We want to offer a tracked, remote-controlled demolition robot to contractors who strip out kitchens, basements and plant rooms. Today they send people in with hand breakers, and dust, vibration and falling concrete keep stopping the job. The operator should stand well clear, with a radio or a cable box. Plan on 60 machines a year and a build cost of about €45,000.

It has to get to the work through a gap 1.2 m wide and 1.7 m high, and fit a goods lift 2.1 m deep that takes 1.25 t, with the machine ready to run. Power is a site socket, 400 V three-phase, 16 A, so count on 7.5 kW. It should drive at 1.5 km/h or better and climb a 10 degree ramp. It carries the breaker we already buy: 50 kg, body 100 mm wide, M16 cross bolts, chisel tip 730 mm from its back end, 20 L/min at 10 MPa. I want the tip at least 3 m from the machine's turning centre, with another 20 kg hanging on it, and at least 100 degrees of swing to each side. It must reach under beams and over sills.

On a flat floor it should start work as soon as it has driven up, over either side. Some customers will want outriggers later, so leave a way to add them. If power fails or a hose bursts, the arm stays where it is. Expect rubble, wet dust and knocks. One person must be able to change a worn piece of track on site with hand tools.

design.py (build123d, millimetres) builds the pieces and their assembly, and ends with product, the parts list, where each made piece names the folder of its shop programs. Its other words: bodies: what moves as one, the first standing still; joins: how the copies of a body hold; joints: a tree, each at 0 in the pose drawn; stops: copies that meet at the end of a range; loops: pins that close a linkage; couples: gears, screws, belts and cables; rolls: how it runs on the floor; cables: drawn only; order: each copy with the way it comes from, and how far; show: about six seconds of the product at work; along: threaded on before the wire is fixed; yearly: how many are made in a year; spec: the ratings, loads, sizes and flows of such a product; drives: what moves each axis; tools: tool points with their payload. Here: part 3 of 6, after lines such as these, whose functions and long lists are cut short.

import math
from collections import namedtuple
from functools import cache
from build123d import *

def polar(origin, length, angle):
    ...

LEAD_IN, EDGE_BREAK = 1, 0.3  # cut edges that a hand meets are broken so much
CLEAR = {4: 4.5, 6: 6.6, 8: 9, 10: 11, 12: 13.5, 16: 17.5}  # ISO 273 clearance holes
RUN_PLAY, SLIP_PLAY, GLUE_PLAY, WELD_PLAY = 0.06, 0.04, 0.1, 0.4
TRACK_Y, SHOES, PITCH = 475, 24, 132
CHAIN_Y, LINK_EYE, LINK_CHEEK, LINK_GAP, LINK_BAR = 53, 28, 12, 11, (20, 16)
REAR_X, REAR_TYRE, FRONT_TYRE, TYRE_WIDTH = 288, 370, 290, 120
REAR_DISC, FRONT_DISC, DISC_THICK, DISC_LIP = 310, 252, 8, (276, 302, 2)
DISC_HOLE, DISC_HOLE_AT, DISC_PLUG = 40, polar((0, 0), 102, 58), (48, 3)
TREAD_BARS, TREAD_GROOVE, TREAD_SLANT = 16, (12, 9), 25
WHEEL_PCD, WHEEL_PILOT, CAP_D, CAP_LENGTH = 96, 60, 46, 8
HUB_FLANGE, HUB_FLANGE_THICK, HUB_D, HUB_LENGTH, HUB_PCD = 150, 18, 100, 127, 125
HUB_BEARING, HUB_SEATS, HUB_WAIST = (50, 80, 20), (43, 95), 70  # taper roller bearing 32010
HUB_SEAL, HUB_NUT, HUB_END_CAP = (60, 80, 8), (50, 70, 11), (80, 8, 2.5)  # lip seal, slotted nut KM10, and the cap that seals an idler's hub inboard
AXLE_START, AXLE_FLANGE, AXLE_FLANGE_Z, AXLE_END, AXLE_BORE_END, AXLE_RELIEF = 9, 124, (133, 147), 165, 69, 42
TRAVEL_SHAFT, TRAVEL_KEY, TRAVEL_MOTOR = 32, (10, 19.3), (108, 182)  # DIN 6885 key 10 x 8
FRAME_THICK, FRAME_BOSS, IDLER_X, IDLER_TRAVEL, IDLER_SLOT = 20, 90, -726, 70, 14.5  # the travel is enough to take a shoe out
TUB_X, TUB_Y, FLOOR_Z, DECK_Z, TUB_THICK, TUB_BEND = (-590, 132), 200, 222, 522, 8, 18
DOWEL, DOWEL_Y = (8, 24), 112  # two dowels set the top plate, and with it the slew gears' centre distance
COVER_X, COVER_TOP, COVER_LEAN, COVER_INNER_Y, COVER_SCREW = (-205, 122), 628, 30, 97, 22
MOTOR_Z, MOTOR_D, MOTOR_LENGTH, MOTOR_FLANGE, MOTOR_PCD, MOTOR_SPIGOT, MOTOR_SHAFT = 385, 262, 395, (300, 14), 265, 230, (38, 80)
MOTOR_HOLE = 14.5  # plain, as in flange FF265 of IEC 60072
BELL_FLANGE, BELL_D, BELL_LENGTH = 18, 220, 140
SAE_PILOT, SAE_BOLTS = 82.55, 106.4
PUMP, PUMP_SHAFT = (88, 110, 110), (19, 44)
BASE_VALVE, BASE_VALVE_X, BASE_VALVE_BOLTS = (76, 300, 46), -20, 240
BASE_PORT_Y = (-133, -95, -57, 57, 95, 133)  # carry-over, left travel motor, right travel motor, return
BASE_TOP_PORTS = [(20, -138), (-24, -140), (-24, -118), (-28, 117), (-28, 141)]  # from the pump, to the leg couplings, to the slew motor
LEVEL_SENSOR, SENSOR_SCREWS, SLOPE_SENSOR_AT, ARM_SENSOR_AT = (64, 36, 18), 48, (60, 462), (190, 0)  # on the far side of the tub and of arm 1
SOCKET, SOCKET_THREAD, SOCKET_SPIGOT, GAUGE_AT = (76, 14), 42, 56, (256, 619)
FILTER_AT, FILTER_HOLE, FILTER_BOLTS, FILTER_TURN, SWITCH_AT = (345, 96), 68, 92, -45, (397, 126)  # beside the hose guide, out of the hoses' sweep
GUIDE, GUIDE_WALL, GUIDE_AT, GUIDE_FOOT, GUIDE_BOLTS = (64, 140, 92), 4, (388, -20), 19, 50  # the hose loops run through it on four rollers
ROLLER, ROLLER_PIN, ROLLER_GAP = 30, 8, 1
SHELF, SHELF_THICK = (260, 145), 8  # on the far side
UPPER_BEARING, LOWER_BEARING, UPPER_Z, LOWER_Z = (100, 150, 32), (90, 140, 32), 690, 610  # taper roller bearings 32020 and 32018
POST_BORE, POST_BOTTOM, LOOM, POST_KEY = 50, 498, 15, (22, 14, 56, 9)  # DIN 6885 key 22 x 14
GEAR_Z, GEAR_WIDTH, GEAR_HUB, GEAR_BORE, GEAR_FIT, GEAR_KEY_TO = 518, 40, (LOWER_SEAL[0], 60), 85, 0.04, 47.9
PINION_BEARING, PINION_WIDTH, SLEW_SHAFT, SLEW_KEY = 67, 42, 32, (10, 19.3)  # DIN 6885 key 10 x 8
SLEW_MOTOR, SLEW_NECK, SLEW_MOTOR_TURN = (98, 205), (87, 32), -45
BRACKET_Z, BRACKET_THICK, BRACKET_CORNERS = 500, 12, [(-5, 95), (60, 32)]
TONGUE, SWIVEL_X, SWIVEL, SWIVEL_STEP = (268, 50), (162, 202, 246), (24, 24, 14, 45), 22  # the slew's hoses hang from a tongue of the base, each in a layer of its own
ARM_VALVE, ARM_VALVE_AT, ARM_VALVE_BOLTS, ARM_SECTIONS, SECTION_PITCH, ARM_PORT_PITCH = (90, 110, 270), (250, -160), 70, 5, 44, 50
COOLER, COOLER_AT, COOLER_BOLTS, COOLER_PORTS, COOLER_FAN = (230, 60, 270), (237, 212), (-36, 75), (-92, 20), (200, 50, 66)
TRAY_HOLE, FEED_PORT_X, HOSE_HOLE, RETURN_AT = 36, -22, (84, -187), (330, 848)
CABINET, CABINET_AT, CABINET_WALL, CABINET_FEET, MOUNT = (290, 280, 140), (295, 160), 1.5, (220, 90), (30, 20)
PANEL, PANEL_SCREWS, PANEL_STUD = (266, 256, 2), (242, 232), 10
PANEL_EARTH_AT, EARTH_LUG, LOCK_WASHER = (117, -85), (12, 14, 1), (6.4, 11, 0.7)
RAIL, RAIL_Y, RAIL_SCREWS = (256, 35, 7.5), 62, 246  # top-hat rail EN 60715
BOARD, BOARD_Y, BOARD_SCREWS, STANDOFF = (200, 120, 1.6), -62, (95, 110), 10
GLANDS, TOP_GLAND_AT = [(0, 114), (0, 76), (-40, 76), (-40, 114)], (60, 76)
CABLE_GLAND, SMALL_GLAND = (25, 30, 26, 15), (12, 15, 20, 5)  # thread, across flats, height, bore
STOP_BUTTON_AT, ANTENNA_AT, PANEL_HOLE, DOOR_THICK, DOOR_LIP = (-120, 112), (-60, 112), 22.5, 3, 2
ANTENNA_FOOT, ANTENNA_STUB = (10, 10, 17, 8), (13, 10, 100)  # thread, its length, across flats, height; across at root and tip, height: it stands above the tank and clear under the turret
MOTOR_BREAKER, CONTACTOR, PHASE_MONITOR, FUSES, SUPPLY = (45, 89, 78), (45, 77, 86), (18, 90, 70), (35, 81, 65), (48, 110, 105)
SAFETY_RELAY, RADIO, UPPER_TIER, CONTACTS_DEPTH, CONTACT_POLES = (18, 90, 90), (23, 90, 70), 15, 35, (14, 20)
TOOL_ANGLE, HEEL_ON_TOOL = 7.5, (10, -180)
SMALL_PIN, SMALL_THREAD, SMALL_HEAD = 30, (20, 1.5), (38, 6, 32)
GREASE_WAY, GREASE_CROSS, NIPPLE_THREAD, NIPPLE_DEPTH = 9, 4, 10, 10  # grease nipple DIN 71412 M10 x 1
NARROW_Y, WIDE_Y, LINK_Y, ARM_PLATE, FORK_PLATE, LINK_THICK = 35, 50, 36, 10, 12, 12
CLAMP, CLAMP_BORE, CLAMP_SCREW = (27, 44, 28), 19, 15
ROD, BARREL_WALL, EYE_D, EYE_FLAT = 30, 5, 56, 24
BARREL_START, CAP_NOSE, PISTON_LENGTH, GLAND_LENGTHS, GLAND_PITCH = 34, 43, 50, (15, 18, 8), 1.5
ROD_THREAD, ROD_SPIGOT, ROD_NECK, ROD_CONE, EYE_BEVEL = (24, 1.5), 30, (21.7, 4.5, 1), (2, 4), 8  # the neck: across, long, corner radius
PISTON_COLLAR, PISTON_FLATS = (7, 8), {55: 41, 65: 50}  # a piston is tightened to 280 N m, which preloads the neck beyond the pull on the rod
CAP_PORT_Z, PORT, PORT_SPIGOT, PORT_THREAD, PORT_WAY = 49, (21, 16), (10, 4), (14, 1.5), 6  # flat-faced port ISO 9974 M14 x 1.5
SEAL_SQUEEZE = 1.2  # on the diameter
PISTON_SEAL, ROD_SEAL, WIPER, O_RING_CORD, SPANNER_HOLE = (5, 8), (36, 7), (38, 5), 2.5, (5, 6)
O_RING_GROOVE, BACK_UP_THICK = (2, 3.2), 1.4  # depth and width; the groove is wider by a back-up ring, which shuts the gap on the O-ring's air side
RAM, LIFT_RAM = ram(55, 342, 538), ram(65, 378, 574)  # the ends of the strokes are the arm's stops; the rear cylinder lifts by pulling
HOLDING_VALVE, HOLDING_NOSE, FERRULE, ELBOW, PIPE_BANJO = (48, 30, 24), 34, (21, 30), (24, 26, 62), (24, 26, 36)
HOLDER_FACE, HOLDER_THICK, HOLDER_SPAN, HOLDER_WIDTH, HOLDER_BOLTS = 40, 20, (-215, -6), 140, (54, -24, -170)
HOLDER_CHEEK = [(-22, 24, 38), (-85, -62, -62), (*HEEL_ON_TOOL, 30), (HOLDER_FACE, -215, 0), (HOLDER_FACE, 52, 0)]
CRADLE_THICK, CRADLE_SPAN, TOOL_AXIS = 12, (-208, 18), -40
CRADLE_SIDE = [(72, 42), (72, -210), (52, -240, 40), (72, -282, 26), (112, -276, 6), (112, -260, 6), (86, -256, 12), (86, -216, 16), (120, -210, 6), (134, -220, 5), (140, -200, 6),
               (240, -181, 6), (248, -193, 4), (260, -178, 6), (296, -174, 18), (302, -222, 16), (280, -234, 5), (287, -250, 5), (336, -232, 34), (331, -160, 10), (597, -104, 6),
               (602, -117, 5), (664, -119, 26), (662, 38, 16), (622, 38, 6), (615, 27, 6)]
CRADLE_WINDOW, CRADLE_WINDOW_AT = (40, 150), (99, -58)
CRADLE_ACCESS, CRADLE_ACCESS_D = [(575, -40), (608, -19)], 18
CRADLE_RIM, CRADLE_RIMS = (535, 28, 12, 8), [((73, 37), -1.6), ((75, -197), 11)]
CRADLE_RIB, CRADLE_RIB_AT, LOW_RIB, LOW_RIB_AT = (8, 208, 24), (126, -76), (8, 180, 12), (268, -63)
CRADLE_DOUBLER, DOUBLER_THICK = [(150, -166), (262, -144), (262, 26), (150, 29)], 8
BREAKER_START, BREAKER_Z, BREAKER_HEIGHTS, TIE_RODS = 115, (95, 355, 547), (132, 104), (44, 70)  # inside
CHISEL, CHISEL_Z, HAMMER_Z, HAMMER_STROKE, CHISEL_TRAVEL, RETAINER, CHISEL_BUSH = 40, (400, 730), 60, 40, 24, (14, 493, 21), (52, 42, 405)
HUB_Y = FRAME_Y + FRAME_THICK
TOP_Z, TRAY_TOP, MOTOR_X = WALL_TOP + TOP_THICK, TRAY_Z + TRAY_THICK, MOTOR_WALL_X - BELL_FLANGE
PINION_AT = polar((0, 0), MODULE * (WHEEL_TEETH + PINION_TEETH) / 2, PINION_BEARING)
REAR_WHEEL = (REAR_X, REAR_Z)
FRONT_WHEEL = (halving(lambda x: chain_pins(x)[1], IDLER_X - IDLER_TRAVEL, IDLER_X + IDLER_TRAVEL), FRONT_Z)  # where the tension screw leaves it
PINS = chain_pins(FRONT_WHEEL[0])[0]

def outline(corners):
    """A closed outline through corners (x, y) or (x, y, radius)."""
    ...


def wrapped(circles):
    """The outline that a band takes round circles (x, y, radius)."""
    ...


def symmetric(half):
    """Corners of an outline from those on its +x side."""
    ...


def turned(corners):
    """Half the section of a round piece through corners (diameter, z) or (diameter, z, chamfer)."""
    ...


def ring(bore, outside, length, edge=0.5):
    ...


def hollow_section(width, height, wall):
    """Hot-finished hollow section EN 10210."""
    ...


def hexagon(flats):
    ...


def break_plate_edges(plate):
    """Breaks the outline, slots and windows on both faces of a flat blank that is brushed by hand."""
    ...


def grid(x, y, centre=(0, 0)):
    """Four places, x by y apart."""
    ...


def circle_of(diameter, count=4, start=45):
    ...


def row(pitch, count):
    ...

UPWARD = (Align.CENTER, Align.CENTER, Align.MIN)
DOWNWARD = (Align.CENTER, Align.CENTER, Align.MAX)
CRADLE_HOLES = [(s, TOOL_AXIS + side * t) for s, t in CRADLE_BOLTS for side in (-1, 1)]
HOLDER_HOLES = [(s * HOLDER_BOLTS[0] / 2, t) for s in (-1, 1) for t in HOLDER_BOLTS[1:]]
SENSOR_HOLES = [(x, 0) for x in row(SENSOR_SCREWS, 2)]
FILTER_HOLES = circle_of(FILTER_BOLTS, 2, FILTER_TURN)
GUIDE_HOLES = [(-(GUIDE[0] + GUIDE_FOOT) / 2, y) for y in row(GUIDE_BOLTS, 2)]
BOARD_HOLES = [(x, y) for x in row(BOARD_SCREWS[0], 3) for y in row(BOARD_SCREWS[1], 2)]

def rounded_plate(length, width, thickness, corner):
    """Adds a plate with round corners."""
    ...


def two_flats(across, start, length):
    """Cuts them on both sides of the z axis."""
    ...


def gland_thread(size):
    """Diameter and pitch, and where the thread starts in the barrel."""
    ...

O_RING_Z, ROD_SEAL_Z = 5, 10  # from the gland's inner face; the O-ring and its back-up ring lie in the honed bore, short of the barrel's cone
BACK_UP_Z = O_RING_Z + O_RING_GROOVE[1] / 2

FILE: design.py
def gland(size):
    """With grooves for the O-ring and its back-up ring, the rod seal and the wiper, and two holes for a pin spanner."""
    ((thread, _), thread_z), start, end = gland_thread(size), size.gland_z, size.end + GLAND_LENGTHS[2]
    pilot, groove, relief, seal = size.bore - 0.1, size.bore - 2 * O_RING_GROOVE[0], thread - 2.4, start + ROD_SEAL_Z
    low, high = start + BACK_UP_Z - O_RING_GROOVE[1], start + BACK_UP_Z + BACK_UP_THICK
    with BuildPart() as part:
        revolve(turned([(ROD, start, 0.5), (pilot, start, LEAD_IN), (pilot, low), (groove, low), (groove, high), (pilot, high), (pilot, thread_z + 4),
                        (thread, thread_z + 4, LEAD_IN), (thread, size.end - 3), (relief, size.end - 3), (relief, size.end), (size.barrel, size.end), (size.barrel, end, LEAD_IN),
                        (WIPER[0], end, 0.5), (WIPER[0], end - WIPER[1]), (ROD, end - WIPER[1]), (ROD, seal + ROD_SEAL[1]), (ROD_SEAL[0], seal + ROD_SEAL[1]), (ROD_SEAL[0], seal), (ROD, seal)]))
        with Locations((0, 0, end)), Locations(*circle_of(size.bore - 3, 2, 90)):
            Hole(SPANNER_HOLE[0] / 2, SPANNER_HOLE[1])
    return part.part


def make_gland():
    return gland(RAM)


def make_lift_gland():
    return gland(LIFT_RAM)


PISTON_SEAL_Z, ROD_SHOULDER, PISTON_TAP = CAP_NOSE + (PISTON_LENGTH - PISTON_SEAL[1]) / 2, CAP_NOSE + PISTON_LENGTH, ROD_SPIGOT + 4


def piston(size):
    """Its thread is blind, so that no oil passes the seal; its ends are relieved, so that oil reaches them at both ends of the stroke."""
    start, end, land, relief, groove = CAP_NOSE, ROD_SHOULDER, size.bore - 0.1, size.bore - PISTON_COLLAR[0], size.bore - 2 * PISTON_SEAL[0]
    thread, core, floor, collar = ROD_THREAD[0], ROD_THREAD[0] - ROD_THREAD[1], end - PISTON_TAP - 5, PISTON_COLLAR[1]
    with BuildPart() as part:
        revolve(turned([(0, start), (relief, start, 0.5), (relief, start + collar), (land, start + collar, LEAD_IN), (land, PISTON_SEAL_Z), (groove, PISTON_SEAL_Z), (groove, PISTON_SEAL_Z + PISTON_SEAL[1]),
                        (land, PISTON_SEAL_Z + PISTON_SEAL[1]), (land, end - collar, LEAD_IN), (relief, end - collar), (relief, end, 0.5), (thread, end), (thread, end - PISTON_TAP), (core, end - PISTON_TAP), (core, floor), (0, floor - 0.18 * core)]))
        two_flats(PISTON_FLATS[size.bore], start, collar)
    return part.part


def make_piston():
    return piston(RAM)


def make_lift_piston():
    return piston(LIFT_RAM)


def rod_corners(size):
    """Without the neck. A cone leads the gland's seals on, and the far end is bevelled for the eye's weld."""
    start, end, thread, shank = ROD_SHOULDER - ROD_SPIGOT, size.shut - EYE_FLAT, ROD_THREAD[0], ROD - RUN_PLAY
    return [(0, start), (thread - 3, start), (thread, start + 1.5), (thread, ROD_SHOULDER), (ROD - ROD_CONE[0], ROD_SHOULDER), (shank, ROD_SHOULDER + ROD_CONE[1]), (shank, end - EYE_BEVEL), (shank - 2 * EYE_BEVEL, end), (0, end)]


def rod(size):
    neck, length, radius = ROD_NECK
    with BuildPart() as part:
        revolve(turned(rod_corners(size)))
        revolve(Plane.XZ * outline([(neck / 2, ROD_SHOULDER - length, radius), (ROD, ROD_SHOULDER - length), (ROD, ROD_SHOULDER), (neck / 2, ROD_SHOULDER, radius)]), mode=Mode.SUBTRACT)
    return part.part


def make_rod():
    return rod(RAM)


def make_lift_rod():
    return rod(LIFT_RAM)


# Tool holder and cradle
def make_holder_cheek():
    with BuildPart() as cheek:
        extrude(wrapped(HOLDER_CHEEK), FORK_PLATE)
        with Locations((0, 0), HEEL_ON_TOOL):
            Hole(SMALL_PIN / 2)
    return cheek.part


def make_holder_plate():
    half = HOLDER_WIDTH / 2
    with BuildPart() as plate:
        extrude(outline(symmetric([(half, HOLDER_SPAN[0], 6), (half, HOLDER_CHEEK[-1][1], 6), (WIDE_Y, HOLDER_CHEEK[-1][1]), (WIDE_Y, HOLDER_SPAN[1], 6)])), HOLDER_THICK)
        with Locations(*HOLDER_HOLES):
            Hole(8)
    return plate.part

def make_cradle_back():
    half = HOLDER_WIDTH / 2
    with BuildPart() as plate:
        extrude(outline(symmetric([(half, CRADLE_SPAN[0], 6), (half, CRADLE_SIDE[0][1], 6), (WIDE_Y, CRADLE_SIDE[0][1]), (WIDE_Y, CRADLE_SPAN[1], 6)])), CRADLE_THICK)
        with Locations(*HOLDER_HOLES):
            Hole(CLEAR[16] / 2)
    return plate.part


def make_cradle_side():
    with BuildPart() as side:
        extrude(outline(CRADLE_SIDE), CRADLE_THICK)
        with BuildSketch(), Locations(CRADLE_WINDOW_AT):
            RectangleRounded(*CRADLE_WINDOW, 12)
        extrude(amount=CRADLE_THICK, mode=Mode.SUBTRACT)
        with Locations(*CRADLE_HOLES):
            Hole(CLEAR[16] / 2)
        with Locations(*CRADLE_ACCESS):
            Hole(CRADLE_ACCESS_D / 2)
    return side.part


def make_cradle_rim(as_cut=False):
    length, wide, narrow, thick = CRADLE_RIM
    with BuildPart() as rim_:
        extrude(outline([(0, 0), (length, 0), (length, narrow, 6), (length / 4, wide), (0, narrow, 6)]), thick / 2, both=True)
        if not as_cut:
            break_plate_edges(rim_)
    return rim_.part


def make_cradle_rib():
    with BuildPart() as rib:
        Box(*CRADLE_RIB, align=UPWARD)
    return rib.part


def make_low_rib():
    with BuildPart() as rib:
        Box(*LOW_RIB, align=UPWARD)
    return rib.part


def make_cradle_doubler():
    with BuildPart() as doubler:
        extrude(outline([(*c, 5) for c in CRADLE_DOUBLER]), DOUBLER_THICK)
        with Locations(*CRADLE_HOLES[:4]):
            Hole(CLEAR[16] / 2)
    return doubler.part


# Electrics
def make_mounting_panel():
    with BuildPart() as panel:
        with BuildSketch():
            RectangleRounded(*PANEL[:2], 6)
        extrude(amount=PANEL[2])
        with Locations(*grid(*PANEL_SCREWS), PANEL_EARTH_AT):
            Hole(CLEAR[6] / 2)
        with Locations(*[(x, RAIL_Y) for x in row(RAIL_SCREWS, 2)]):
            Hole(CLEAR[4] / 2)
        with Locations(*[(x, y + BOARD_Y) for x, y in BOARD_HOLES]):
            Hole(2.1)
    return panel.part


def make_driver_board():
    with BuildPart() as board:
        Box(*BOARD, align=UPWARD)
        with Locations(*BOARD_HOLES):
            Hole(1.6)
    return board.part


# Bought parts
HEX_HEADS = {4: (7, 2.8, 3.2), 6: (10, 4, 5.2), 8: (13, 5.3, 6.8), 10: (16, 6.4, 8.4), 12: (18, 7.5, 10.8), 16: (24, 10, 14.8), 20: (30, 12.5, 18), 22: (27, 0, 5), 25: (30, 0, 5), 30: (46, 18.7, 25.6)}  # across flats, head, nut
CAP_HEADS = {3: (5.5, 2.5), 4: (7, 3), 6: (10, 5), 8: (13, 6), 10: (16, 8), 12: (18, 10)}  # head, key


def crowned(flats, height):
    """What a hexagon is turned to, so that its corners are chamfered."""
    return turned([(0, 0), (flats, 0), (1.2 * flats, 0.06 * flats), (1.2 * flats, height - 0.06 * flats), (flats, height), (0, height)])


@cache
def make_hex_bolt(thread, length):
    flats, head, _ = HEX_HEADS[thread]
    with BuildPart() as bolt:
        extrude(hexagon(flats), head)
        revolve(turned([(0, -length), (thread, -length, 0.6), (thread, 0), (0, 0)]))
    return bolt.part


@cache
def make_cap_screw(thread, length):
    head, key = CAP_HEADS[thread]
    with BuildPart() as screw:
        revolve(turned([(0, -length), (thread, -length, thread / 20), (thread, 0), (head, 0), (head, thread, thread / 10), (0, thread)]))
        extrude(Plane.XY.offset(thread) * hexagon(key), -0.55 * thread, mode=Mode.SUBTRACT)
    return screw.part


@cache
def make_button_screw(length):
    with BuildPart() as screw:
        revolve(turned([(0, -length), (6, -length, 0.6), (6, 0), (10.5, 0), (10.5, 0.5), (9, 1.8), (5, 3.3), (0, 3.3)]))
        extrude(Plane.XY.offset(3.3) * hexagon(4), -2, mode=Mode.SUBTRACT)
    return screw.part


@cache
def make_nut(thread, height=None, flats=None):
    flats, height = flats or HEX_HEADS[thread][0], height or HEX_HEADS[thread][2]
    with BuildPart() as nut:
        extrude(hexagon(flats), height)
        revolve(crowned(flats, height), mode=Mode.INTERSECT)
        Hole(thread / 2)
    return nut.part


@cache
def make_washer(bore, outside, thickness):
    with BuildPart() as washer:
        Cylinder(outside / 2, thickness, align=UPWARD)
        Hole(bore / 2)
    return washer.part


@cache
def make_slotted_nut(thread, outside, height):
    with BuildPart() as nut:
        revolve(ring(thread, outside, height, 1))
        with PolarLocations(outside / 2, 4):
            Box(6, 7, height, align=UPWARD, mode=Mode.SUBTRACT)
    return nut.part


@cache
def make_bearing_cone(bore, outside, width):
    """Inner ring with its rollers; its back lies on z = 0."""
    depth = outside - bore
    with BuildPart() as cone:
        revolve(turned([(bore, 0, 1), (bore + 0.5 * depth, 0), (bore + 0.8 * depth, 0.25 * width), (bore + 0.55 * depth, width - 1), (bore, width - 1, 1)]))
    return cone.part


@cache
def make_bearing_cup(bore, outside, width):
    depth = outside - bore
    with BuildPart() as cup:
        revolve(turned([(bore + 0.8 * depth + 0.1, 0.25 * width), (outside, 0.25 * width, 0.5), (outside, width, 1), (bore + 0.55 * depth + 0.1, width), (bore + 0.55 * depth + 0.1, width - 1)]))
    return cup.part


@cache
def make_lip_seal(shaft, outside, width):
    with BuildPart() as seal:
        revolve(turned([(outside, 0), (outside, width), (shaft + 2, width), (shaft, 0.3 * width), (shaft, 0.2 * width), (shaft + 4, 0.2 * width), (shaft + 6, width - 2.5), (outside - 5, width - 2.5), (outside - 5, 0)]))
    return seal.part


def make_hub_end_cap():
    outside, width, wall = HUB_END_CAP
    with BuildPart() as end_cap:
        revolve(turned([(0, 0), (outside, 0, 0.5), (outside, width, 1), (outside - 2 * wall, width), (outside - 2 * wall, wall), (0, wall)]))
    return end_cap.part


@cache
def make_seal_ring(bore, outside, width):
    with BuildPart() as seal:
        revolve(ring(bore, outside, width, 0.8))
    return seal.part


def make_earth_lug():
    eye, reach, thick = EARTH_LUG
    with BuildPart() as lug:
        with BuildSketch():
            with Locations((reach / 2, 0)):
                SlotCenterToCenter(reach, eye)
        extrude(amount=thick)
        with Locations((reach, 0)):
            Cylinder(3, reach, align=UPWARD)
        Hole(LOCK_WASHER[0] / 2)
    return lug.part


def make_o_ring(size):
    with BuildPart() as o_ring:
        Torus((size.bore - O_RING_CORD) / 2, O_RING_CORD / 2)
    return o_ring.part


def make_back_up_ring(size):  # its scarf cut, by which it opens over the gland, isn't drawn
    return make_washer(size.bore - 2 * O_RING_GROOVE[0], size.bore, BACK_UP_THICK)


def make_piston_seal(size):
    return make_seal_ring(size.bore - 2 * PISTON_SEAL[0], size.bore + SEAL_SQUEEZE, PISTON_SEAL[1] - 0.4)


@cache
def make_grommet(hole, length, bore=None):
    """Pushed into a hole from z = 0 down."""
    bore = bore or hole - 5
    with BuildPart() as grommet:
        revolve(turned([(bore, -length), (1.03 * hole, -length, 1), (1.03 * hole, 0), (hole + 6, 0), (hole + 6, 2), (bore, 2, 1)]))
    return grommet.part


def make_disc_plug():
    with BuildPart() as plug:
        revolve(turned([(0, -DISC_THICK), (1.02 * DISC_HOLE, -DISC_THICK, 1), (1.02 * DISC_HOLE, 0), (DISC_PLUG[0], 0), (*DISC_PLUG, 2), (0, DISC_PLUG[1])]))
    return plug.part


def make_dowel():
    diameter, length = DOWEL
    with BuildPart() as dowel:
        revolve(turned([(0, 0), (diameter, 0, 0.8), (diameter, length, 0.8), (0, length)]))
    return dowel.part


def make_grease_nipple():
    with BuildPart() as nipple:
        extrude(hexagon(11), 4)
        revolve(turned([(0, -6), (NIPPLE_THREAD, -6), (NIPPLE_THREAD, 0), (6, 0), (5, 8), (6.5, 10), (4, 12), (0, 12)]))
    return nipple.part


def make_post_key():
    width, height, length, _ = POST_KEY
    with BuildPart() as key:
        with BuildSketch():
            SlotOverall(length - 0.1, width - SLIP_PLAY, rotation=90)
        extrude(amount=height)
    return key.part


def make_chain_link():
    """Forked at -x, with the thread in its +y cheek."""
    half, radius, outer = PITCH / 2, LINK_EYE / 2, LINK_GAP / 2 + LINK_CHEEK
    with BuildPart() as link:
        Box(PITCH - 2 * radius - 10, *LINK_BAR)
        for x, toward, width in ((-half, 1, outer), (half, -1, LINK_GAP / 2 - 0.5)):
            extrude(Plane.XZ * wrapped([(x, 0, radius), (x + toward * 20, 0, LINK_BAR[1] / 2 + 1)]), width, both=True)
        with Locations((-half, 0, 0)):
            Box(2 * radius + 3, LINK_GAP, LINK_EYE, mode=Mode.SUBTRACT)
        with Locations(Plane.XZ), Locations((-half, 0)):
            Hole(6)
            Cylinder(6.2, outer, align=UPWARD, mode=Mode.SUBTRACT)
        with Locations(Plane.XZ), Locations((half, 0)):
            Hole(6.2)
    return link.part


@cache
def make_tyre(outside, seat):
    with BuildPart() as tyre:
        revolve(turned([(seat, 0), (outside, 0, 7), (outside, TYRE_WIDTH, 7), (seat, TYRE_WIDTH)]))
        for side, start in ((-1, 0), (1, 180 / TREAD_BARS)):
            with PolarLocations(outside / 2, TREAD_BARS, start), Locations(Location((0, 0, TYRE_WIDTH / 2 + side * 40), (side * TREAD_SLANT, 0, 0))):
                Box(2 * TREAD_GROOVE[1], TREAD_GROOVE[0], 0.6 * TYRE_WIDTH, mode=Mode.SUBTRACT)
    return tyre.part


def spouts(places, diameter, length):
    """Adds hose tails that stand on planes."""
    with Locations(*places):
        Cylinder(diameter / 2, length, align=UPWARD)


def motor_shaft(diameter, end, play=0):
    """Half the section of an orbital motor's shaft with its valve drum, or of the room for it."""
    return turned([(0, -80 - play), (48 + play, -80 - play), (48 + play, -30 + play), (diameter + play, -30 + play), (diameter + play, end), (0, end)])


TRAVEL_PORTS, TRAVEL_SPOUT, MOTOR_PAD = (-125, -160), 85, 16


def make_travel_motor():
    face, (body, length) = -FRAME_THICK, TRAVEL_MOTOR
    with BuildPart() as motor:
        with BuildSketch(Plane.XY.offset(face)):
            RectangleRounded(116, 116, 14)
        extrude(amount=-MOTOR_PAD)
        revolve(turned([(0, face - length), (body - 6, face - length, 6), (body - 6, face), (HUB_BEARING[1] - 0.1, face), (HUB_BEARING[1] - 0.1, 5, 1), (0, 5)]))
        revolve(motor_shaft(TRAVEL_SHAFT, 5, 0.1), mode=Mode.SUBTRACT)
        with Locations((-body / 2, 0, sum(TRAVEL_PORTS) / 2)):
            Box(26, 56, 70)
        spouts([Plane((-body / 2, 0, z), z_dir=(-1, 0, 0)) for z in TRAVEL_PORTS], 18, TRAVEL_SPOUT - body / 2)
        with Locations(*circle_of(HUB_PCD)):
            Hole(CLEAR[12] / 2)
    return motor.part


def keyed_shaft(diameter, start, end, key, key_from):
    """Adds a shaft along z with its key toward +x."""
    with Locations((0, 0, start)):
        Cylinder((diameter - SLIP_PLAY) / 2, end - start, align=UPWARD)
    with Locations((0, 0, key_from)):
        Box(key[1] - 0.3, key[0] - SLIP_PLAY, end - 4 - key_from, align=(Align.MIN, Align.CENTER, Align.MIN))


def make_travel_shaft():
    with BuildPart() as shaft:
        revolve(motor_shaft(TRAVEL_SHAFT, 5))
        keyed_shaft(TRAVEL_SHAFT, 5, 62, TRAVEL_KEY, 14)
    return shaft.part


def sae_flange():
    return wrapped([(-SAE_BOLTS / 2, 0, 12), (0, 0, 46), (SAE_BOLTS / 2, 0, 12), (0, 0, 46)])


SLEW_PORT_Z, SLEW_SPOUT, SLEW_JOURNAL, PINION_Z = -150, 56, 38, GEAR_Z - 1


def make_slew_motor():
    (body, length), neck, shoulder = SLEW_MOTOR, SLEW_NECK[0], -MOTOR_PAD - SLEW_NECK[1]
    with BuildPart() as motor:
        extrude(sae_flange(), -MOTOR_PAD)
        revolve(turned([(0, -length), (body, -length, 6), (body, shoulder, 3), (neck, shoulder), (neck, 0), (SAE_PILOT - 0.05, 0), (SAE_PILOT - 0.05, 6, 1), (0, 6)]))
        revolve(motor_shaft(SLEW_JOURNAL, 6, 0.1), mode=Mode.SUBTRACT)
        with Locations(Rot(0, 0, -SLEW_MOTOR_TURN)):
            spouts([Plane((-30, y - PINION_AT[1], SLEW_PORT_Z), z_dir=(-1, 0, 0)) for _, y in BASE_TOP_PORTS[3:]], 18, SLEW_SPOUT - 30)
        with Locations(*circle_of(SAE_BOLTS, 2, 0)):
            Hole(CLEAR[12] / 2, MOTOR_PAD)
    return motor.part


SLEW_SHAFT_END = PINION_Z - BRACKET_Z + PINION_WIDTH - 0.5


def make_slew_shaft():
    shoulder = PINION_Z - BRACKET_Z
    with BuildPart() as shaft:
        revolve(motor_shaft(SLEW_JOURNAL, shoulder))
        keyed_shaft(SLEW_SHAFT, shoulder, SLEW_SHAFT_END, SLEW_KEY, shoulder + 3)
        with Locations((0, 0, SLEW_SHAFT_END)):
            Hole(4, 20)
    return shaft.part


TERMINAL_BOX, TERMINAL_AT = (120, 60, 110), (0, 150, -105)


def make_motor_stator():
    """Frame, windings, terminal box and fan cowl; its flange lies on z = 0."""
    (flange, thick), end, shaft = MOTOR_FLANGE, -MOTOR_LENGTH, MOTOR_SHAFT[0] + 0.1
    with BuildPart() as motor:
        revolve(turned([(0, end), (MOTOR_D, end, 24), (MOTOR_D, end + 100), (MOTOR_D - 36, end + 100), (MOTOR_D - 36, -thick), (flange, -thick), (flange, 0), (MOTOR_SPIGOT - 0.05, 0), (MOTOR_SPIGOT - 0.05, 4),
                        (shaft, 4), (shaft, -58), (131, -58), (131, -242), (shaft, -242), (shaft, -300), (0, -300)]))
        with Locations((0, 0, end + 100)), PolarLocations(MOTOR_D / 2 - 11, 24):
            Box(20, 5, MOTOR_LENGTH - 140, align=UPWARD)
        with Locations(TERMINAL_AT):
            Box(*TERMINAL_BOX)
            spouts([Plane((TERMINAL_BOX[0] / 2, 0, 0), z_dir=(1, 0, 0))], 28, 22)
        with Locations(*circle_of(MOTOR_PCD)):
            Hole(MOTOR_HOLE / 2, thick)
    return motor.part


MOTOR_KEY, PUMP_KEY, COUPLING_Z = (10, 22.3), (5, 11.8), (35, 126)


def make_motor_rotor():
    with BuildPart() as rotor:
        keyed_shaft(MOTOR_SHAFT[0], -299.9, MOTOR_SHAFT[1], MOTOR_KEY, 20)
        with Locations((0, 0, -150)):
            Cylinder(65, 180)
    return rotor.part


def make_bell_housing():
    with BuildPart() as bell:
        revolve(turned([(MOTOR_SPIGOT, 0), (MOTOR_FLANGE[0], 0), (MOTOR_FLANGE[0], BELL_FLANGE), (BELL_D, BELL_FLANGE), (BELL_D, 60), (140, BELL_LENGTH - 16), (140, BELL_LENGTH), (SAE_PILOT, BELL_LENGTH),
                        (SAE_PILOT, BELL_LENGTH - 18), (126, BELL_LENGTH - 18), (BELL_D - 16, 56), (BELL_D - 16, 5), (MOTOR_SPIGOT, 5)]))
        with Locations(*circle_of(MOTOR_PCD)):
            Hole(CLEAR[12] / 2, BELL_FLANGE)
        with Locations((0, 0, BELL_LENGTH)), Locations(*circle_of(SAE_BOLTS, 2, 0)):
            Hole(5, 18)
    return bell.part


def make_jaw_coupling():
    (start, end), split_z, spider = COUPLING_Z, MOTOR_SHAFT[1], BELL_LENGTH - PUMP_SHAFT[1] - 0.2
    with BuildPart() as coupling:
        revolve(turned([(MOTOR_SHAFT[0], start), (66, start, 1), (66, split_z - 12), (80, split_z - 12), (80, split_z + 22), (56, split_z + 22), (56, end, 1), (PUMP_SHAFT[0], end), (PUMP_SHAFT[0], spider), (0, spider), (0, split_z), (MOTOR_SHAFT[0], split_z)]))
        for key, z, length in ((MOTOR_KEY, start, split_z - start), (PUMP_KEY, spider, end - spider)):
            with Locations((0, 0, z)):
                Box(key[1], key[0], length, align=(Align.MIN, Align.CENTER, Align.MIN), mode=Mode.SUBTRACT)
    return coupling.part


PUMP_PORT_Z, PUMP_PORT_Y, PUMP_GEAR = 45, 22, (42, 28)
SUCTION_TAIL, INLET_BANJO = (32, 55), (33, 44, 37, 55)
PUMP_INLET = Plane((PUMP[0] / 2, 14, PUMP_PORT_Z), x_dir=(0, *polar((0, 0), 1, 145)), z_dir=(1, 0, 0))  # its banjo points down and aft


def make_pump():
    width, height, length = PUMP
    with BuildPart() as pump:
        extrude(sae_flange(), 12)
        with BuildSketch(Plane.XY.offset(12)):
            RectangleRounded(width, height, 24)
        extrude(amount=length - 12)
        Cylinder((SAE_PILOT - 0.05) / 2, 6, align=DOWNWARD)
        with Locations(PUMP_INLET):
            Hole(INLET_BANJO[0] / 2, 12)
        spouts([Plane((-width / 2, PUMP_PORT_Y, PUMP_PORT_Z), z_dir=(-1, 0, 0))], 24, 26)
        Hole(PUMP_SHAFT[0] / 2 + 0.05, 70)
        with Locations((0, 0, PUMP_PORT_Z)):
            Cylinder(PUMP_GEAR[0] / 2 + 0.05, PUMP_GEAR[1] + 0.1, mode=Mode.SUBTRACT)
        with Locations(*circle_of(SAE_BOLTS, 2, 0)):
            Hole(CLEAR[10] / 2, 12)
    return pump.part


def make_pump_shaft():
    with BuildPart() as shaft:
        keyed_shaft(PUMP_SHAFT[0], -PUMP_SHAFT[1], -10, PUMP_KEY, 2 - PUMP_SHAFT[1])
        with Locations((0, 0, -10)):
            Cylinder((PUMP_SHAFT[0] - SLIP_PLAY) / 2, 79.9, align=UPWARD)
        with Locations((0, 0, PUMP_PORT_Z)):
            Cylinder(PUMP_GEAR[0] / 2, PUMP_GEAR[1])
    return shaft.part


VALVE_SPOUT, BASE_PORT_Z = 18, 30


def make_base_valve():
    length, _, height = BASE_VALVE
    with BuildPart() as valve:
        Box(*BASE_VALVE, align=UPWARD)
        spouts([Plane((-length / 2, y, height / 2), z_dir=(-1, 0, 0)) for y in row(32, 8)], 28, 45)
        spouts([Plane((length / 2, y, BASE_PORT_Z), z_dir=(1, 0, 0)) for y in BASE_PORT_Y], 22, VALVE_SPOUT)
        spouts([Plane((x, y, height)) for x, y in BASE_TOP_PORTS], 18, VALVE_SPOUT)
        with Locations(*[(0, y) for y in row(BASE_VALVE_BOLTS, 2)]):
            Hole(5, 20)
    return valve.part


RETURN_Y = ARM_VALVE[1] / 2 - 18
SECTION_Z = [ARM_VALVE[2] - SECTION_PITCH * (k + 0.5) for k in reversed(range(ARM_SECTIONS))]


def make_arm_valve():
    (length, width, height), return_x, return_z = ARM_VALVE, RETURN_AT[0] - ARM_VALVE_AT[0], RETURN_AT[1] - TRAY_TOP
    with BuildPart() as valve:
        Box(*ARM_VALVE, align=UPWARD)
        with Locations(*[(0, s * width / 2, z - SECTION_PITCH / 2) for z in SECTION_Z for s in (-1, 1)]):
            Box(length, 3, 2, mode=Mode.SUBTRACT)
        spouts([Plane((-length / 2, y, z), z_dir=(-1, 0, 0)) for z in SECTION_Z for y in row(ARM_PORT_PITCH, 2)], 22, VALVE_SPOUT)
        spouts([Plane((length / 2, y, z), z_dir=(1, 0, 0)) for z in SECTION_Z for y in row(ARM_PORT_PITCH, 2)], 34, 58)
        spouts([Plane((FEED_PORT_X, 0, 0), z_dir=(0, 0, -1))], 26, VALVE_SPOUT)
        spouts([Plane((length / 2, RETURN_Y, return_z), z_dir=(1, 0, 0))], 28, return_x - length / 2 + 14)
        spouts([Plane((return_x, RETURN_Y, return_z), z_dir=(0, 1, 0))], 24, 2 * VALVE_SPOUT)
        with Locations(*[(0, y) for y in row(ARM_VALVE_BOLTS, 2)]):
            Hole(5, 20)
        with Locations(Plane((length / 2, 0, 24), z_dir=(1, 0, 0))):
            Hole(PORT_THREAD[0] / 2, 12)
    return valve.part


def make_oil_cooler():
    """Its fan, toward -y, blows through the core; both returns come into the rear half of its lower header."""
    (width, depth, height), (fan, shroud, hub) = COOLER, COOLER_FAN
    with BuildPart() as cooler:
        Box(*COOLER, align=UPWARD)
        with Locations(*[(x, depth / 2, height / 2) for x in row(14, 15)]):
            Box(8, 12, height - 56, mode=Mode.SUBTRACT)
        with Locations(Plane((0, -depth / 2, height / 2), z_dir=(0, -1, 0))):
            Cylinder(fan / 2, shroud, align=UPWARD)
            Cylinder(40, hub, align=UPWARD)
        spouts([Plane((RETURN_AT[0] - COOLER_AT[0], -depth / 2, RETURN_AT[1] - TRAY_TOP), z_dir=(0, -1, 0)), *[Plane((x, 0, 0), z_dir=(0, 0, -1)) for x in COOLER_PORTS]], 26, VALVE_SPOUT)
        with Locations(*[(x, 0) for x in COOLER_BOLTS]):
            Hole(4, 16)
    return cooler.part


@cache
def make_screw_in(thread, depth, flats, body=None, probe=None):
    """A part that screws into a port: thread, hexagon, a round body (diameter, length) outside and a probe inside."""
    with BuildPart() as part:
        Cylinder(thread / 2, depth, align=DOWNWARD)
        extrude(hexagon(flats), 8)
        if body:
            revolve(turned([(0, 8), (body[0], 8), (body[0], 8 + body[1], 1), (0, 8 + body[1])]))
        if probe:
            Cylinder(probe[0] / 2, probe[1], align=DOWNWARD)
    return part.part


COCK, COCK_AXIS = (44, 50), 36


def make_suction_strainer():
    """With a shut-off cock, whose hose tail points along +x."""
    with BuildPart() as strainer:
        add(make_screw_in(SOCKET_THREAD, 14, 46, COCK, (38, 150)))
        spouts([Plane((0, 0, COCK_AXIS), z_dir=(1, 0, 0))], *SUCTION_TAIL)
    return strainer.part


FILTER_HEAD, FILTER_PORT_Z, FILTER_SPOUT = (72, 46), 26, 58


def make_return_filter():
    """The tank is filled through its cap, and breathes through the air filter on its far side."""
    with BuildPart() as head:
        extrude(wrapped([(*FILTER_HOLES[0], 10), (0, 0, 40), (*FILTER_HOLES[1], 10), (0, 0, 40)]), 8)
        revolve(turned([(0, -170), (FILTER_HOLE - 2, -170, 8), (FILTER_HOLE - 2, 0), (FILTER_HEAD[0], 0), (*FILTER_HEAD, 6), (0, FILTER_HEAD[1])]))
        extrude(hexagon(24), FILTER_HEAD[1] + 8)
        spouts([Plane((0, 20, FILTER_PORT_Z), z_dir=(0, 1, 0))], 28, FILTER_SPOUT - 20)
        spouts([Plane((20, 0, FILTER_PORT_Z), z_dir=(1, 0, 0))], 24, FILTER_SPOUT - 20)
        with Locations(*FILTER_HOLES):
            Hole(CLEAR[8] / 2)
    return head.part


@cache
def make_banjo(thread, size, height, reach):
    """A swivel on its hollow screw, with the hose tail toward +x."""
    with BuildPart() as banjo:
        Cylinder(thread / 2, 9, align=DOWNWARD)
        Cylinder(size / 2, height - 3, align=UPWARD)
        extrude(hexagon(thread + 3), height)
        spouts([Plane((0, 0, height / 2 - 1), z_dir=(1, 0, 0))], height - 5, reach)
        with Locations(Plane((reach, 0, height / 2 - 1), z_dir=(1, 0, 0))):
            Hole(thread / 4, reach)
        with Locations(Plane((0, 0, -9), z_dir=(0, 0, -1))):
            Hole(thread / 4, 9 + height / 2 + thread / 4 - 0.5)
    return banjo.part


def make_swivel_elbow():
    """Its hose tail, here toward +x, turns freely on the stem; the two are drawn as one."""
    body, height, axis, reach = SWIVEL
    with BuildPart() as elbow:
        add(make_screw_in(BREAKER_PORT, HOSE_STUB, 22, (body, height - 8)))
        spouts([Plane((0, 0, axis), z_dir=(1, 0, 0))], 19, reach)
        with Locations(Plane((reach, 0, axis), z_dir=(1, 0, 0))):
            Hole(BREAKER_PORT / 4, reach)
        with Locations(Plane((0, 0, -HOSE_STUB), z_dir=(0, 0, -1))):
            Hole(5, HOSE_STUB + axis + 5)
    return elbow.part


def make_stem_extension():
    with BuildPart() as extension:
        extrude(hexagon(22), SWIVEL_STEP)
        Cylinder(BREAKER_PORT / 2, HOSE_STUB, align=DOWNWARD)
        with Locations((0, 0, SWIVEL_STEP)):
            Hole(BREAKER_PORT / 2, HOSE_STUB + 2)
        Hole(5)
    return extension.part


ROLLER_X = ROLLER / 2 + ROLLER_GAP
GUIDE_INSIDE = [size - 2 * GUIDE_WALL for size in GUIDE[1:]]
LEVEL_ROLLERS = [Pos(ROLLER_X, 0, GUIDE[2] / 2 + z) * Rot(90, 0, 0) for z in row(GUIDE_INSIDE[1] - 2 * ROLLER_X, 2)]
SIDE_ROLLERS = [Pos(-ROLLER_X, y, GUIDE[2] / 2) for y in row(GUIDE_INSIDE[0] - 2 * ROLLER_X, 2)]


def make_hose_guide():
    length, width, height = GUIDE
    with BuildPart() as frame:
        with BuildSketch(Plane.YZ), Locations((0, height / 2)):
            add(hollow_section(width, height, GUIDE_WALL))
        extrude(amount=length / 2, both=True)
        Box(length / 2 + GUIDE_FOOT, GUIDE_BOLTS + GUIDE_FOOT, GUIDE_WALL, align=(Align.MAX, Align.CENTER, Align.MIN))
        with Locations(*LEVEL_ROLLERS, *SIDE_ROLLERS):
            Hole(ROLLER_PIN / 2)
        with Locations(*GUIDE_HOLES):
            Hole(CLEAR[8] / 2)
    return frame.part


def make_guide_roller(span):  # it turns on its pin; the two are drawn as one
    with BuildPart() as roller:
        Cylinder(ROLLER / 2, span - 2 * ROLLER_GAP)
        Cylinder(ROLLER_PIN / 2, span + 2 * GUIDE_WALL)
        Cylinder(ROLLER_PIN, span)
    return roller.part


HOSE_PORT, HOSE_STUB = Plane((HOLDING_NOSE, 0, HOLDING_VALVE[2] / 2), x_dir=(0, 1, 0), z_dir=(1, 0, 0)), 9


def make_holding_valve():
    """A block on a hollow screw, with the hose's port toward +x."""
    (length, width, height), screw = HOLDING_VALVE, PORT_THREAD[0]
    with BuildPart() as valve:
        with BuildSketch(), Locations((HOLDING_NOSE - length / 2, 0)):
            RectangleRounded(length, width, 3)
        extrude(amount=height)
        extrude(hexagon(screw + 5), height + 5)
        Cylinder(screw / 2, HOSE_STUB, align=DOWNWARD)
        with Locations(HOSE_PORT):  # of its cartridge only the way in, through the check, is drawn
            Hole(screw / 2, HOSE_STUB + 1)
            Hole(screw / 4, HOLDING_NOSE)
        with Locations(Plane((0, 0, -HOSE_STUB), z_dir=(0, 0, -1))):
            Hole(screw / 4, HOSE_STUB + height / 2 + screw / 4 - 0.5)
    return valve.part


def make_hose_end():
    with BuildPart() as end:
        add(make_screw_in(PORT_THREAD[0], HOSE_STUB, 19, FERRULE))
        Hole(PORT_THREAD[0] / 4)
    return end.part


UNION_THREAD, UNION_FLATS, UNION_WAY, UNION_CONE = 20, 27, 8, (14.3, 12, 5.4)  # 24 degree cone ISO 8434-1, size 12S: mouth, foot, depth
UNION_STUD, UNION_LOCK, UNION_TAIL, NUT_TAIL, COUPLING_TAIL = 32, 8, 68, 56, 198
NUT_ON_STUD, NUT_SOCKET = 11, 13  # so the cone seats before the nut can bottom


def make_bulkhead_union():
    mouth, foot, depth = UNION_CONE
    with BuildPart() as union:
        extrude(hexagon(UNION_FLATS), -10)
        revolve(turned([(0, -UNION_TAIL), (24, -UNION_TAIL, 1), (24, -30), (17, -30), (17, 0), (UNION_THREAD, 0), (UNION_THREAD, UNION_STUD),
                        (mouth, UNION_STUD), (foot, UNION_STUD - depth), (foot, UNION_STUD - depth - 2), (0, UNION_STUD - depth - 2)]))
        Hole(UNION_WAY / 2)
    return union.part


def cone_socket():
    """Cuts a union nut's thread round the sealing cone, and the way through."""
    mouth, foot, depth = UNION_CONE
    revolve(turned([(0, 0), (UNION_THREAD, 0), (UNION_THREAD, NUT_SOCKET), (mouth, NUT_SOCKET), (mouth, NUT_ON_STUD), (foot, NUT_ON_STUD - depth), (0, NUT_ON_STUD - depth)]), mode=Mode.SUBTRACT)
    Hole(UNION_WAY / 2)


def make_hose_nut():
    with BuildPart() as nut:
        extrude(hexagon(UNION_FLATS), 18)
        revolve(turned([(0, 18), (17, 18), (17, 24), (24, 24), (24, NUT_TAIL, 1), (0, NUT_TAIL)]))
        cone_socket()
    return nut.part


def make_quick_coupling():
    with BuildPart() as coupling:
        extrude(hexagon(UNION_FLATS), 18)
        extrude(Plane.XY.offset(126) * hexagon(UNION_FLATS), 16)
        revolve(turned([(0, 18), (22, 18), (22, 38), (32, 38, 2), (32, 104, 2), (26, 104), (26, COUPLING_TAIL, 1), (0, COUPLING_TAIL)]))
        cone_socket()
    return coupling.part


def make_inclination_sensor():
    with BuildPart() as sensor:
        rounded_plate(*LEVEL_SENSOR, 6)
        with Locations(*SENSOR_HOLES):
            Hole(CLEAR[6] / 2)
    return sensor.part


def make_hose_clamp():
    with BuildPart() as clamp:
        with BuildSketch():
            RectangleRounded(*CLAMP[:2], 3)
        extrude(amount=CLAMP[2])
        with Locations(Plane((0, 0, CLAMP[2] / 2), z_dir=(1, 0, 0))):
            Hole(CLAMP_BORE / 2)
        with Locations((0, -CLAMP_SCREW)):
            Hole(CLEAR[6] / 2)
    return clamp.part


# The breaker, along z from its back, with y up
BREAKER_BOLTS = [Plane((0, t - TOOL_AXIS, s - BREAKER_START), z_dir=(1, 0, 0)) for s, t in CRADLE_HOLES]
BREAKER_PORTS, BREAKER_PORT, TIE_DEPTH, VALVE_AT, PISTON_LAND = [(-13, -14), (13, -14)], 18, 40, (35, 0, BREAKER_Z[0]), (44, 190, 230)


def breaker_block(start, end, height):
    """Adds one of the three blocks, drilled for the cradle's bolts."""
    extrude(Plane.XY.offset(start) * outline([(x, y, 5) for x, y in symmetric([(WIDE_Y, -height / 2), (WIDE_Y, height / 2)])]), end - start)
    with Locations(*BREAKER_BOLTS):
        Hole(8.5)


def make_back_head():
    end = BREAKER_Z[0]
    with BuildPart() as head:
        breaker_block(0, end, BREAKER_HEIGHTS[0])
        with Locations((0, 0, end)):
            Hole(25, end - 16)
        with Locations(*grid(*reversed(TIE_RODS))):
            Hole(6.25)
            Hole(10, 10)
        with Locations(*BREAKER_PORTS):
            Hole(BREAKER_PORT / 2, 12)
    return head.part


def make_breaker_cylinder():
    start, end = BREAKER_Z[:2]
    with BuildPart() as block:
        breaker_block(start, end, BREAKER_HEIGHTS[0])
        with Locations((0, 0, end)):
            Hole(CHISEL / 2 + 0.03)
            with Locations(*grid(*reversed(TIE_RODS))):
                Hole(6.25)
        with Locations((0, 0, PISTON_LAND[1] - HAMMER_STROKE)):
            Cylinder(PISTON_LAND[0] / 2 + 0.03, PISTON_LAND[2] - PISTON_LAND[1] + HAMMER_STROKE + 4, align=UPWARD, mode=Mode.SUBTRACT)
        with Locations(VALVE_AT):
            Cylinder(10, 80, align=UPWARD, mode=Mode.SUBTRACT)
    return block.part


def make_front_head():
    start, end = BREAKER_Z[1:]
    with BuildPart() as head:
        breaker_block(start, end, BREAKER_HEIGHTS[1])
        with Locations((0, 0, end)):
            Hole(CHISEL_BUSH[0] / 2)
        with Locations((0, 0, start)), Locations(*grid(*reversed(TIE_RODS))):
            Hole(6, TIE_DEPTH)
        with Locations(Plane((0, RETAINER[2], RETAINER[1]), z_dir=(1, 0, 0))):
            Hole(RETAINER[0] / 2)
    return head.part


def make_tie_rod():
    with BuildPart() as tie:
        revolve(turned([(0, 0), (19, 0, 1), (19, 10), (12, 10), (12, BREAKER_Z[1] + TIE_DEPTH - 4), (0, BREAKER_Z[1] + TIE_DEPTH - 4)]))
    return tie.part

def make_breaker_valve():
    with BuildPart() as spool:
        revolve(turned([(8, 0), (19.96, 0), (19.96, 20), (15, 20), (15, 34), (19.96, 34), (19.96, 48), (15, 48), (15, 62), (19.96, 62), (19.96, 80), (8, 80)]))
    return spool.part


def make_breaker_piston():
    land, start, end = PISTON_LAND
    with BuildPart() as hammer:
        revolve(turned([(0, HAMMER_Z), (CHISEL, HAMMER_Z, 2), (CHISEL, start), (land, start), (land, end), (CHISEL, end), (CHISEL, CHISEL_Z[0], 3), (0, CHISEL_Z[0])]))
    return hammer.part


def make_chisel():
    start, tip = CHISEL_Z
    with BuildPart() as chisel:
        revolve(turned([(0, start), (CHISEL - 0.2, start, 3), (CHISEL - 0.2, tip - 70), (4, tip), (0, tip)]))
        with BuildSketch(Plane.YZ), Locations((RETAINER[2], RETAINER[1] - CHISEL_TRAVEL / 2)):
            SlotCenterToCenter(CHISEL_TRAVEL, RETAINER[0] + 0.2, rotation=90)
        extrude(amount=CHISEL, both=True, mode=Mode.SUBTRACT)
    return chisel.part


def make_retaining_pin():
    with BuildPart() as retainer:
        Cylinder(RETAINER[0] / 2, 2 * WIDE_Y - 2)
    return retainer.part


# The cabinet lies on its back, with y up
CABINET_FOOT_HOLES = [Plane((x, -CABINET[1] / 2, z), z_dir=(0, -1, 0)) for x, z in grid(*CABINET_FEET, (0, CABINET[2] / 2))]
STOP_SEAT, ANTENNA_SEAT, TOP_GLAND_SEAT = (Plane((x, CABINET[1] / 2, z), x_dir=(1, 0, 0), z_dir=(0, 1, 0)) for x, z in (STOP_BUTTON_AT, ANTENNA_AT, TOP_GLAND_AT))
GLAND_SEATS = [Plane((CABINET[0] / 2, y, z), z_dir=(1, 0, 0)) for y, z in GLANDS]
DEVICES = [MOTOR_BREAKER, CONTACTOR, PHASE_MONITOR, FUSES, SUPPLY, SAFETY_RELAY, RADIO]
DEVICE_X = [(sum(d[0] + 0.5 for d in DEVICES[k:]) - sum(d[0] + 0.5 for d in DEVICES[:k]) - device[0] - 0.5) / 2 for k, device in enumerate(DEVICES)]
PANEL_Z = CABINET_WALL + PANEL_STUD
PANEL_TOP = PANEL_Z + PANEL[2]


def make_cabinet():
    with BuildPart() as box:
        Box(*CABINET, align=UPWARD)
        offset(amount=-CABINET_WALL, openings=box.faces().sort_by(Axis.Z)[-1])
        with Locations(*grid(*PANEL_SCREWS)):
            Cylinder(6, PANEL_Z, align=UPWARD)
            with Locations((0, 0, PANEL_Z)):
                Hole(3, PANEL_STUD)
        with Locations(*CABINET_FOOT_HOLES):
            Hole(CLEAR[8] / 2, 2 * CABINET_WALL)
        with Locations(*GLAND_SEATS):
            Hole(CABLE_GLAND[0] / 2 + 0.25, 2 * CABINET_WALL)
        with Locations(TOP_GLAND_SEAT):
            Hole(SMALL_GLAND[0] / 2 + 0.25, 2 * CABINET_WALL)
        with Locations(STOP_SEAT):
            Hole(PANEL_HOLE / 2, 2 * CABINET_WALL)
        with Locations(ANTENNA_SEAT):
            Hole(CLEAR[10] / 2, 2 * CABINET_WALL)
    return box.part


def make_cabinet_door():
    with BuildPart() as door:
        Box(*CABINET[:2], DOOR_THICK, align=UPWARD)
        Box(CABINET[0] - 2 * CABINET_WALL, CABINET[1] - 2 * CABINET_WALL, DOOR_LIP, align=DOWNWARD)
        with Locations((CABINET[0] / 2 - 24, 0, DOOR_THICK)):
            Cylinder(12, 2, align=UPWARD)
        with Locations((DEVICE_X[0], RAIL_Y)):
            Hole(PANEL_HOLE / 2)
    return door.part


def make_switch_handle():
    """Its square shaft reaches down to the motor breaker."""
    with BuildPart() as handle:
        rounded_plate(64, 64, 12, 8)
        with Locations((0, 0, 12)):
            Cylinder(26, 6, align=UPWARD)
            Box(14, 56, 22, align=UPWARD)
        Cylinder(11, 14, align=DOWNWARD)
        Box(6, 6, CABINET[2] + DOOR_THICK - PANEL_TOP - RAIL[2] - MOTOR_BREAKER[2], align=DOWNWARD)
    return handle.part


def make_gland_fitting(screw, flats, height, bore):
    with BuildPart() as fitting:
        extrude(hexagon(flats), 6)
        revolve(turned([(0, -9), (screw, -9), (screw, 6), (screw + 2, 6), (screw + 2, height, screw / 6), (0, height)]))
        Hole(bore / 2)
    return fitting.part


def make_rubber_mount():
    diameter, height = MOUNT
    with BuildPart() as mount:
        Cylinder(diameter / 2, height, align=UPWARD)
        with Locations((0, 0, height)):
            Cylinder(4, 12, align=UPWARD)
        Cylinder(4, SHELF_THICK, align=DOWNWARD)
    return mount.part


def make_din_rail():
    length, width, height = RAIL
    with BuildPart() as rail:
        extrude(Plane.YZ * outline(symmetric([(13.5, 0), (13.5, height - 1), (width / 2, height - 1), (width / 2, height), (12.5, height), (12.5, 1)])), length / 2, both=True)
        with Locations(*[(x, 0) for x in row(RAIL_SCREWS, 2)]):
            Hole(2.25)
    return rail.part


def make_rail_device(width, height, depth, upper_tier=False):
    """A module with screw terminals on both shoulders, and maybe more on its top; its catches snap behind the rail's lips, at z = 0."""
    with BuildPart() as device:
        side = symmetric([(RAIL[1] / 2, 0), (RAIL[1] / 2, -1), (RAIL[1] / 2 - 0.6, -1), (RAIL[1] / 2, -4), (RAIL[1] / 2 + 1.5, -4), (RAIL[1] / 2 + 1.5, 8), (RAIL[1] / 2 + 3, 8), (RAIL[1] / 2 + 3, -4),
                          (height / 2, -4), (height / 2, depth - 22), (23, depth - 22), (23, depth)])
        extrude(Plane.YZ * outline(side), width / 2, both=True)
        with Locations((0, 0, depth - 22)), GridLocations(width / 3.4, height - 16, 3, 2):
            Hole(2.4, 5)
        if upper_tier:
            with Locations((0, 0, depth)), GridLocations(width / 3.4, 2 * UPPER_TIER, 3, 2):
                Hole(2.4, 5)
    return device.part


def make_antenna():
    """A helix in a plastic sleeve. It stands outside on the cabinet's roof, which is its ground plane."""
    (screw, length, flats, foot), (root, tip, height) = ANTENNA_FOOT, ANTENNA_STUB
    with BuildPart() as antenna:
        extrude(hexagon(flats), foot)
        revolve(turned([(0, -length), (screw, -length, 0.5), (screw, foot), (root, foot), (tip, height, 2), (0, height)]))
    return antenna.part


def make_stop_button():
    with BuildPart() as button:
        revolve(turned([(0, -14), (22, -14), (22, 0), (30, 0), (30, 10), (22, 10), (22, 16), (40, 16, 1), (40, 26, 4), (0, 28)]))
    return button.part


def make_stop_guard():
    with BuildPart() as guard:
        revolve(turned([(PANEL_HOLE, 0), (44, 0), (48, 30), (44, 30), (41, 2), (PANEL_HOLE, 2)]))
    return guard.part


def make_stop_contacts():
    with BuildPart() as block:
        Box(30, 36, CONTACTS_DEPTH, align=DOWNWARD)
        Hole(11, 12)
        with Locations(Plane((0, 0, -CONTACTS_DEPTH), x_dir=(1, 0, 0), z_dir=(0, 0, -1))), GridLocations(*CONTACT_POLES, 2, 2):
            Hole(2.4, 5)
    return block.part


# Placing
def near(point, y, turn=0):
    """In a side view, y from the middle plane, with z toward the viewer."""
    return Pos(point[0], -y, point[1]) * Rot(90, 0, 0) * Rot(0, 0, turn)


def far(point, y, turn=0):
    return Pos(point[0], y, point[1]) * Rot(0, 0, 180) * Rot(90, 0, 0) * Rot(0, 0, turn)


def both(point, y, turn=0):
    return [near(point, y, turn), far(point, y, turn)]


def pair(point, y, thickness, turn=0):
    """Two like plates whose inner faces lie y from the middle plane."""
    return [near(point, y, turn), near(point, -y - thickness, turn)]


def aft(x, y=0, z=0):
    return Plane((x, y, z), x_dir=(0, 1, 0), z_dir=(1, 0, 0)).location


def fore(x, y=0, z=0):
    return Plane((x, y, z), x_dir=(0, -1, 0), z_dir=(-1, 0, 0)).location


def bearing_to(start, end):
    return math.degrees(math.atan2(end[1] - start[1], end[0] - start[0]))


def along(start, angle, y=0):
    """With z rising at an angle in the side view."""
    return Pos(start[0], y, start[1]) * Rot(0, 90 - angle, 0)


def lift(z):
    return Pos(0, 0, z)


FLIP, SIDES = Rot(180, 0, 0), (-1, 1)
HUBS = [near(REAR_WHEEL, HUB_Y, 180), far(REAR_WHEEL, HUB_Y), *both(FRONT_WHEEL, HUB_Y)]
TYRE_Z = AXLE_FLANGE_Z[1] - TYRE_WIDTH
HUB_CAP_AT = [h * lift(AXLE_END - CAP_LENGTH - 2) for h in HUBS]
HUB_BEARINGS = [h * at for h in HUBS for at in (lift(HUB_SEATS[0] - HUB_BEARING[2]), lift(HUB_SEATS[1] + HUB_BEARING[2]) * FLIP)]
SLEW_BEARINGS = [lift(UPPER_Z + UPPER_BEARING[2]) * FLIP, lift(LOWER_Z - LOWER_BEARING[2])]
SHOE_AT = [along(((a[0] + b[0]) / 2, (a[1] + b[1]) / 2), bearing_to(a, b) - 90, s * TRACK_Y) * Rot(0, 0, 180) for s in SIDES for a, b in zip(PINS, PINS[1:])]
LINK_AT = [shoe * at for shoe in SHOE_AT for at in (Pos(0, -CHAIN_Y, 0), Pos(0, CHAIN_Y, 0) * FLIP)]
COVER_AT = [Pos(sum(COVER_X) / 2, 0, DECK_Z) * Rot(0, 0, turn) * Pos(0, TUB_Y, 0) * Rot(90 + COVER_LEAN, 0, 0) for turn in (180, 0)]
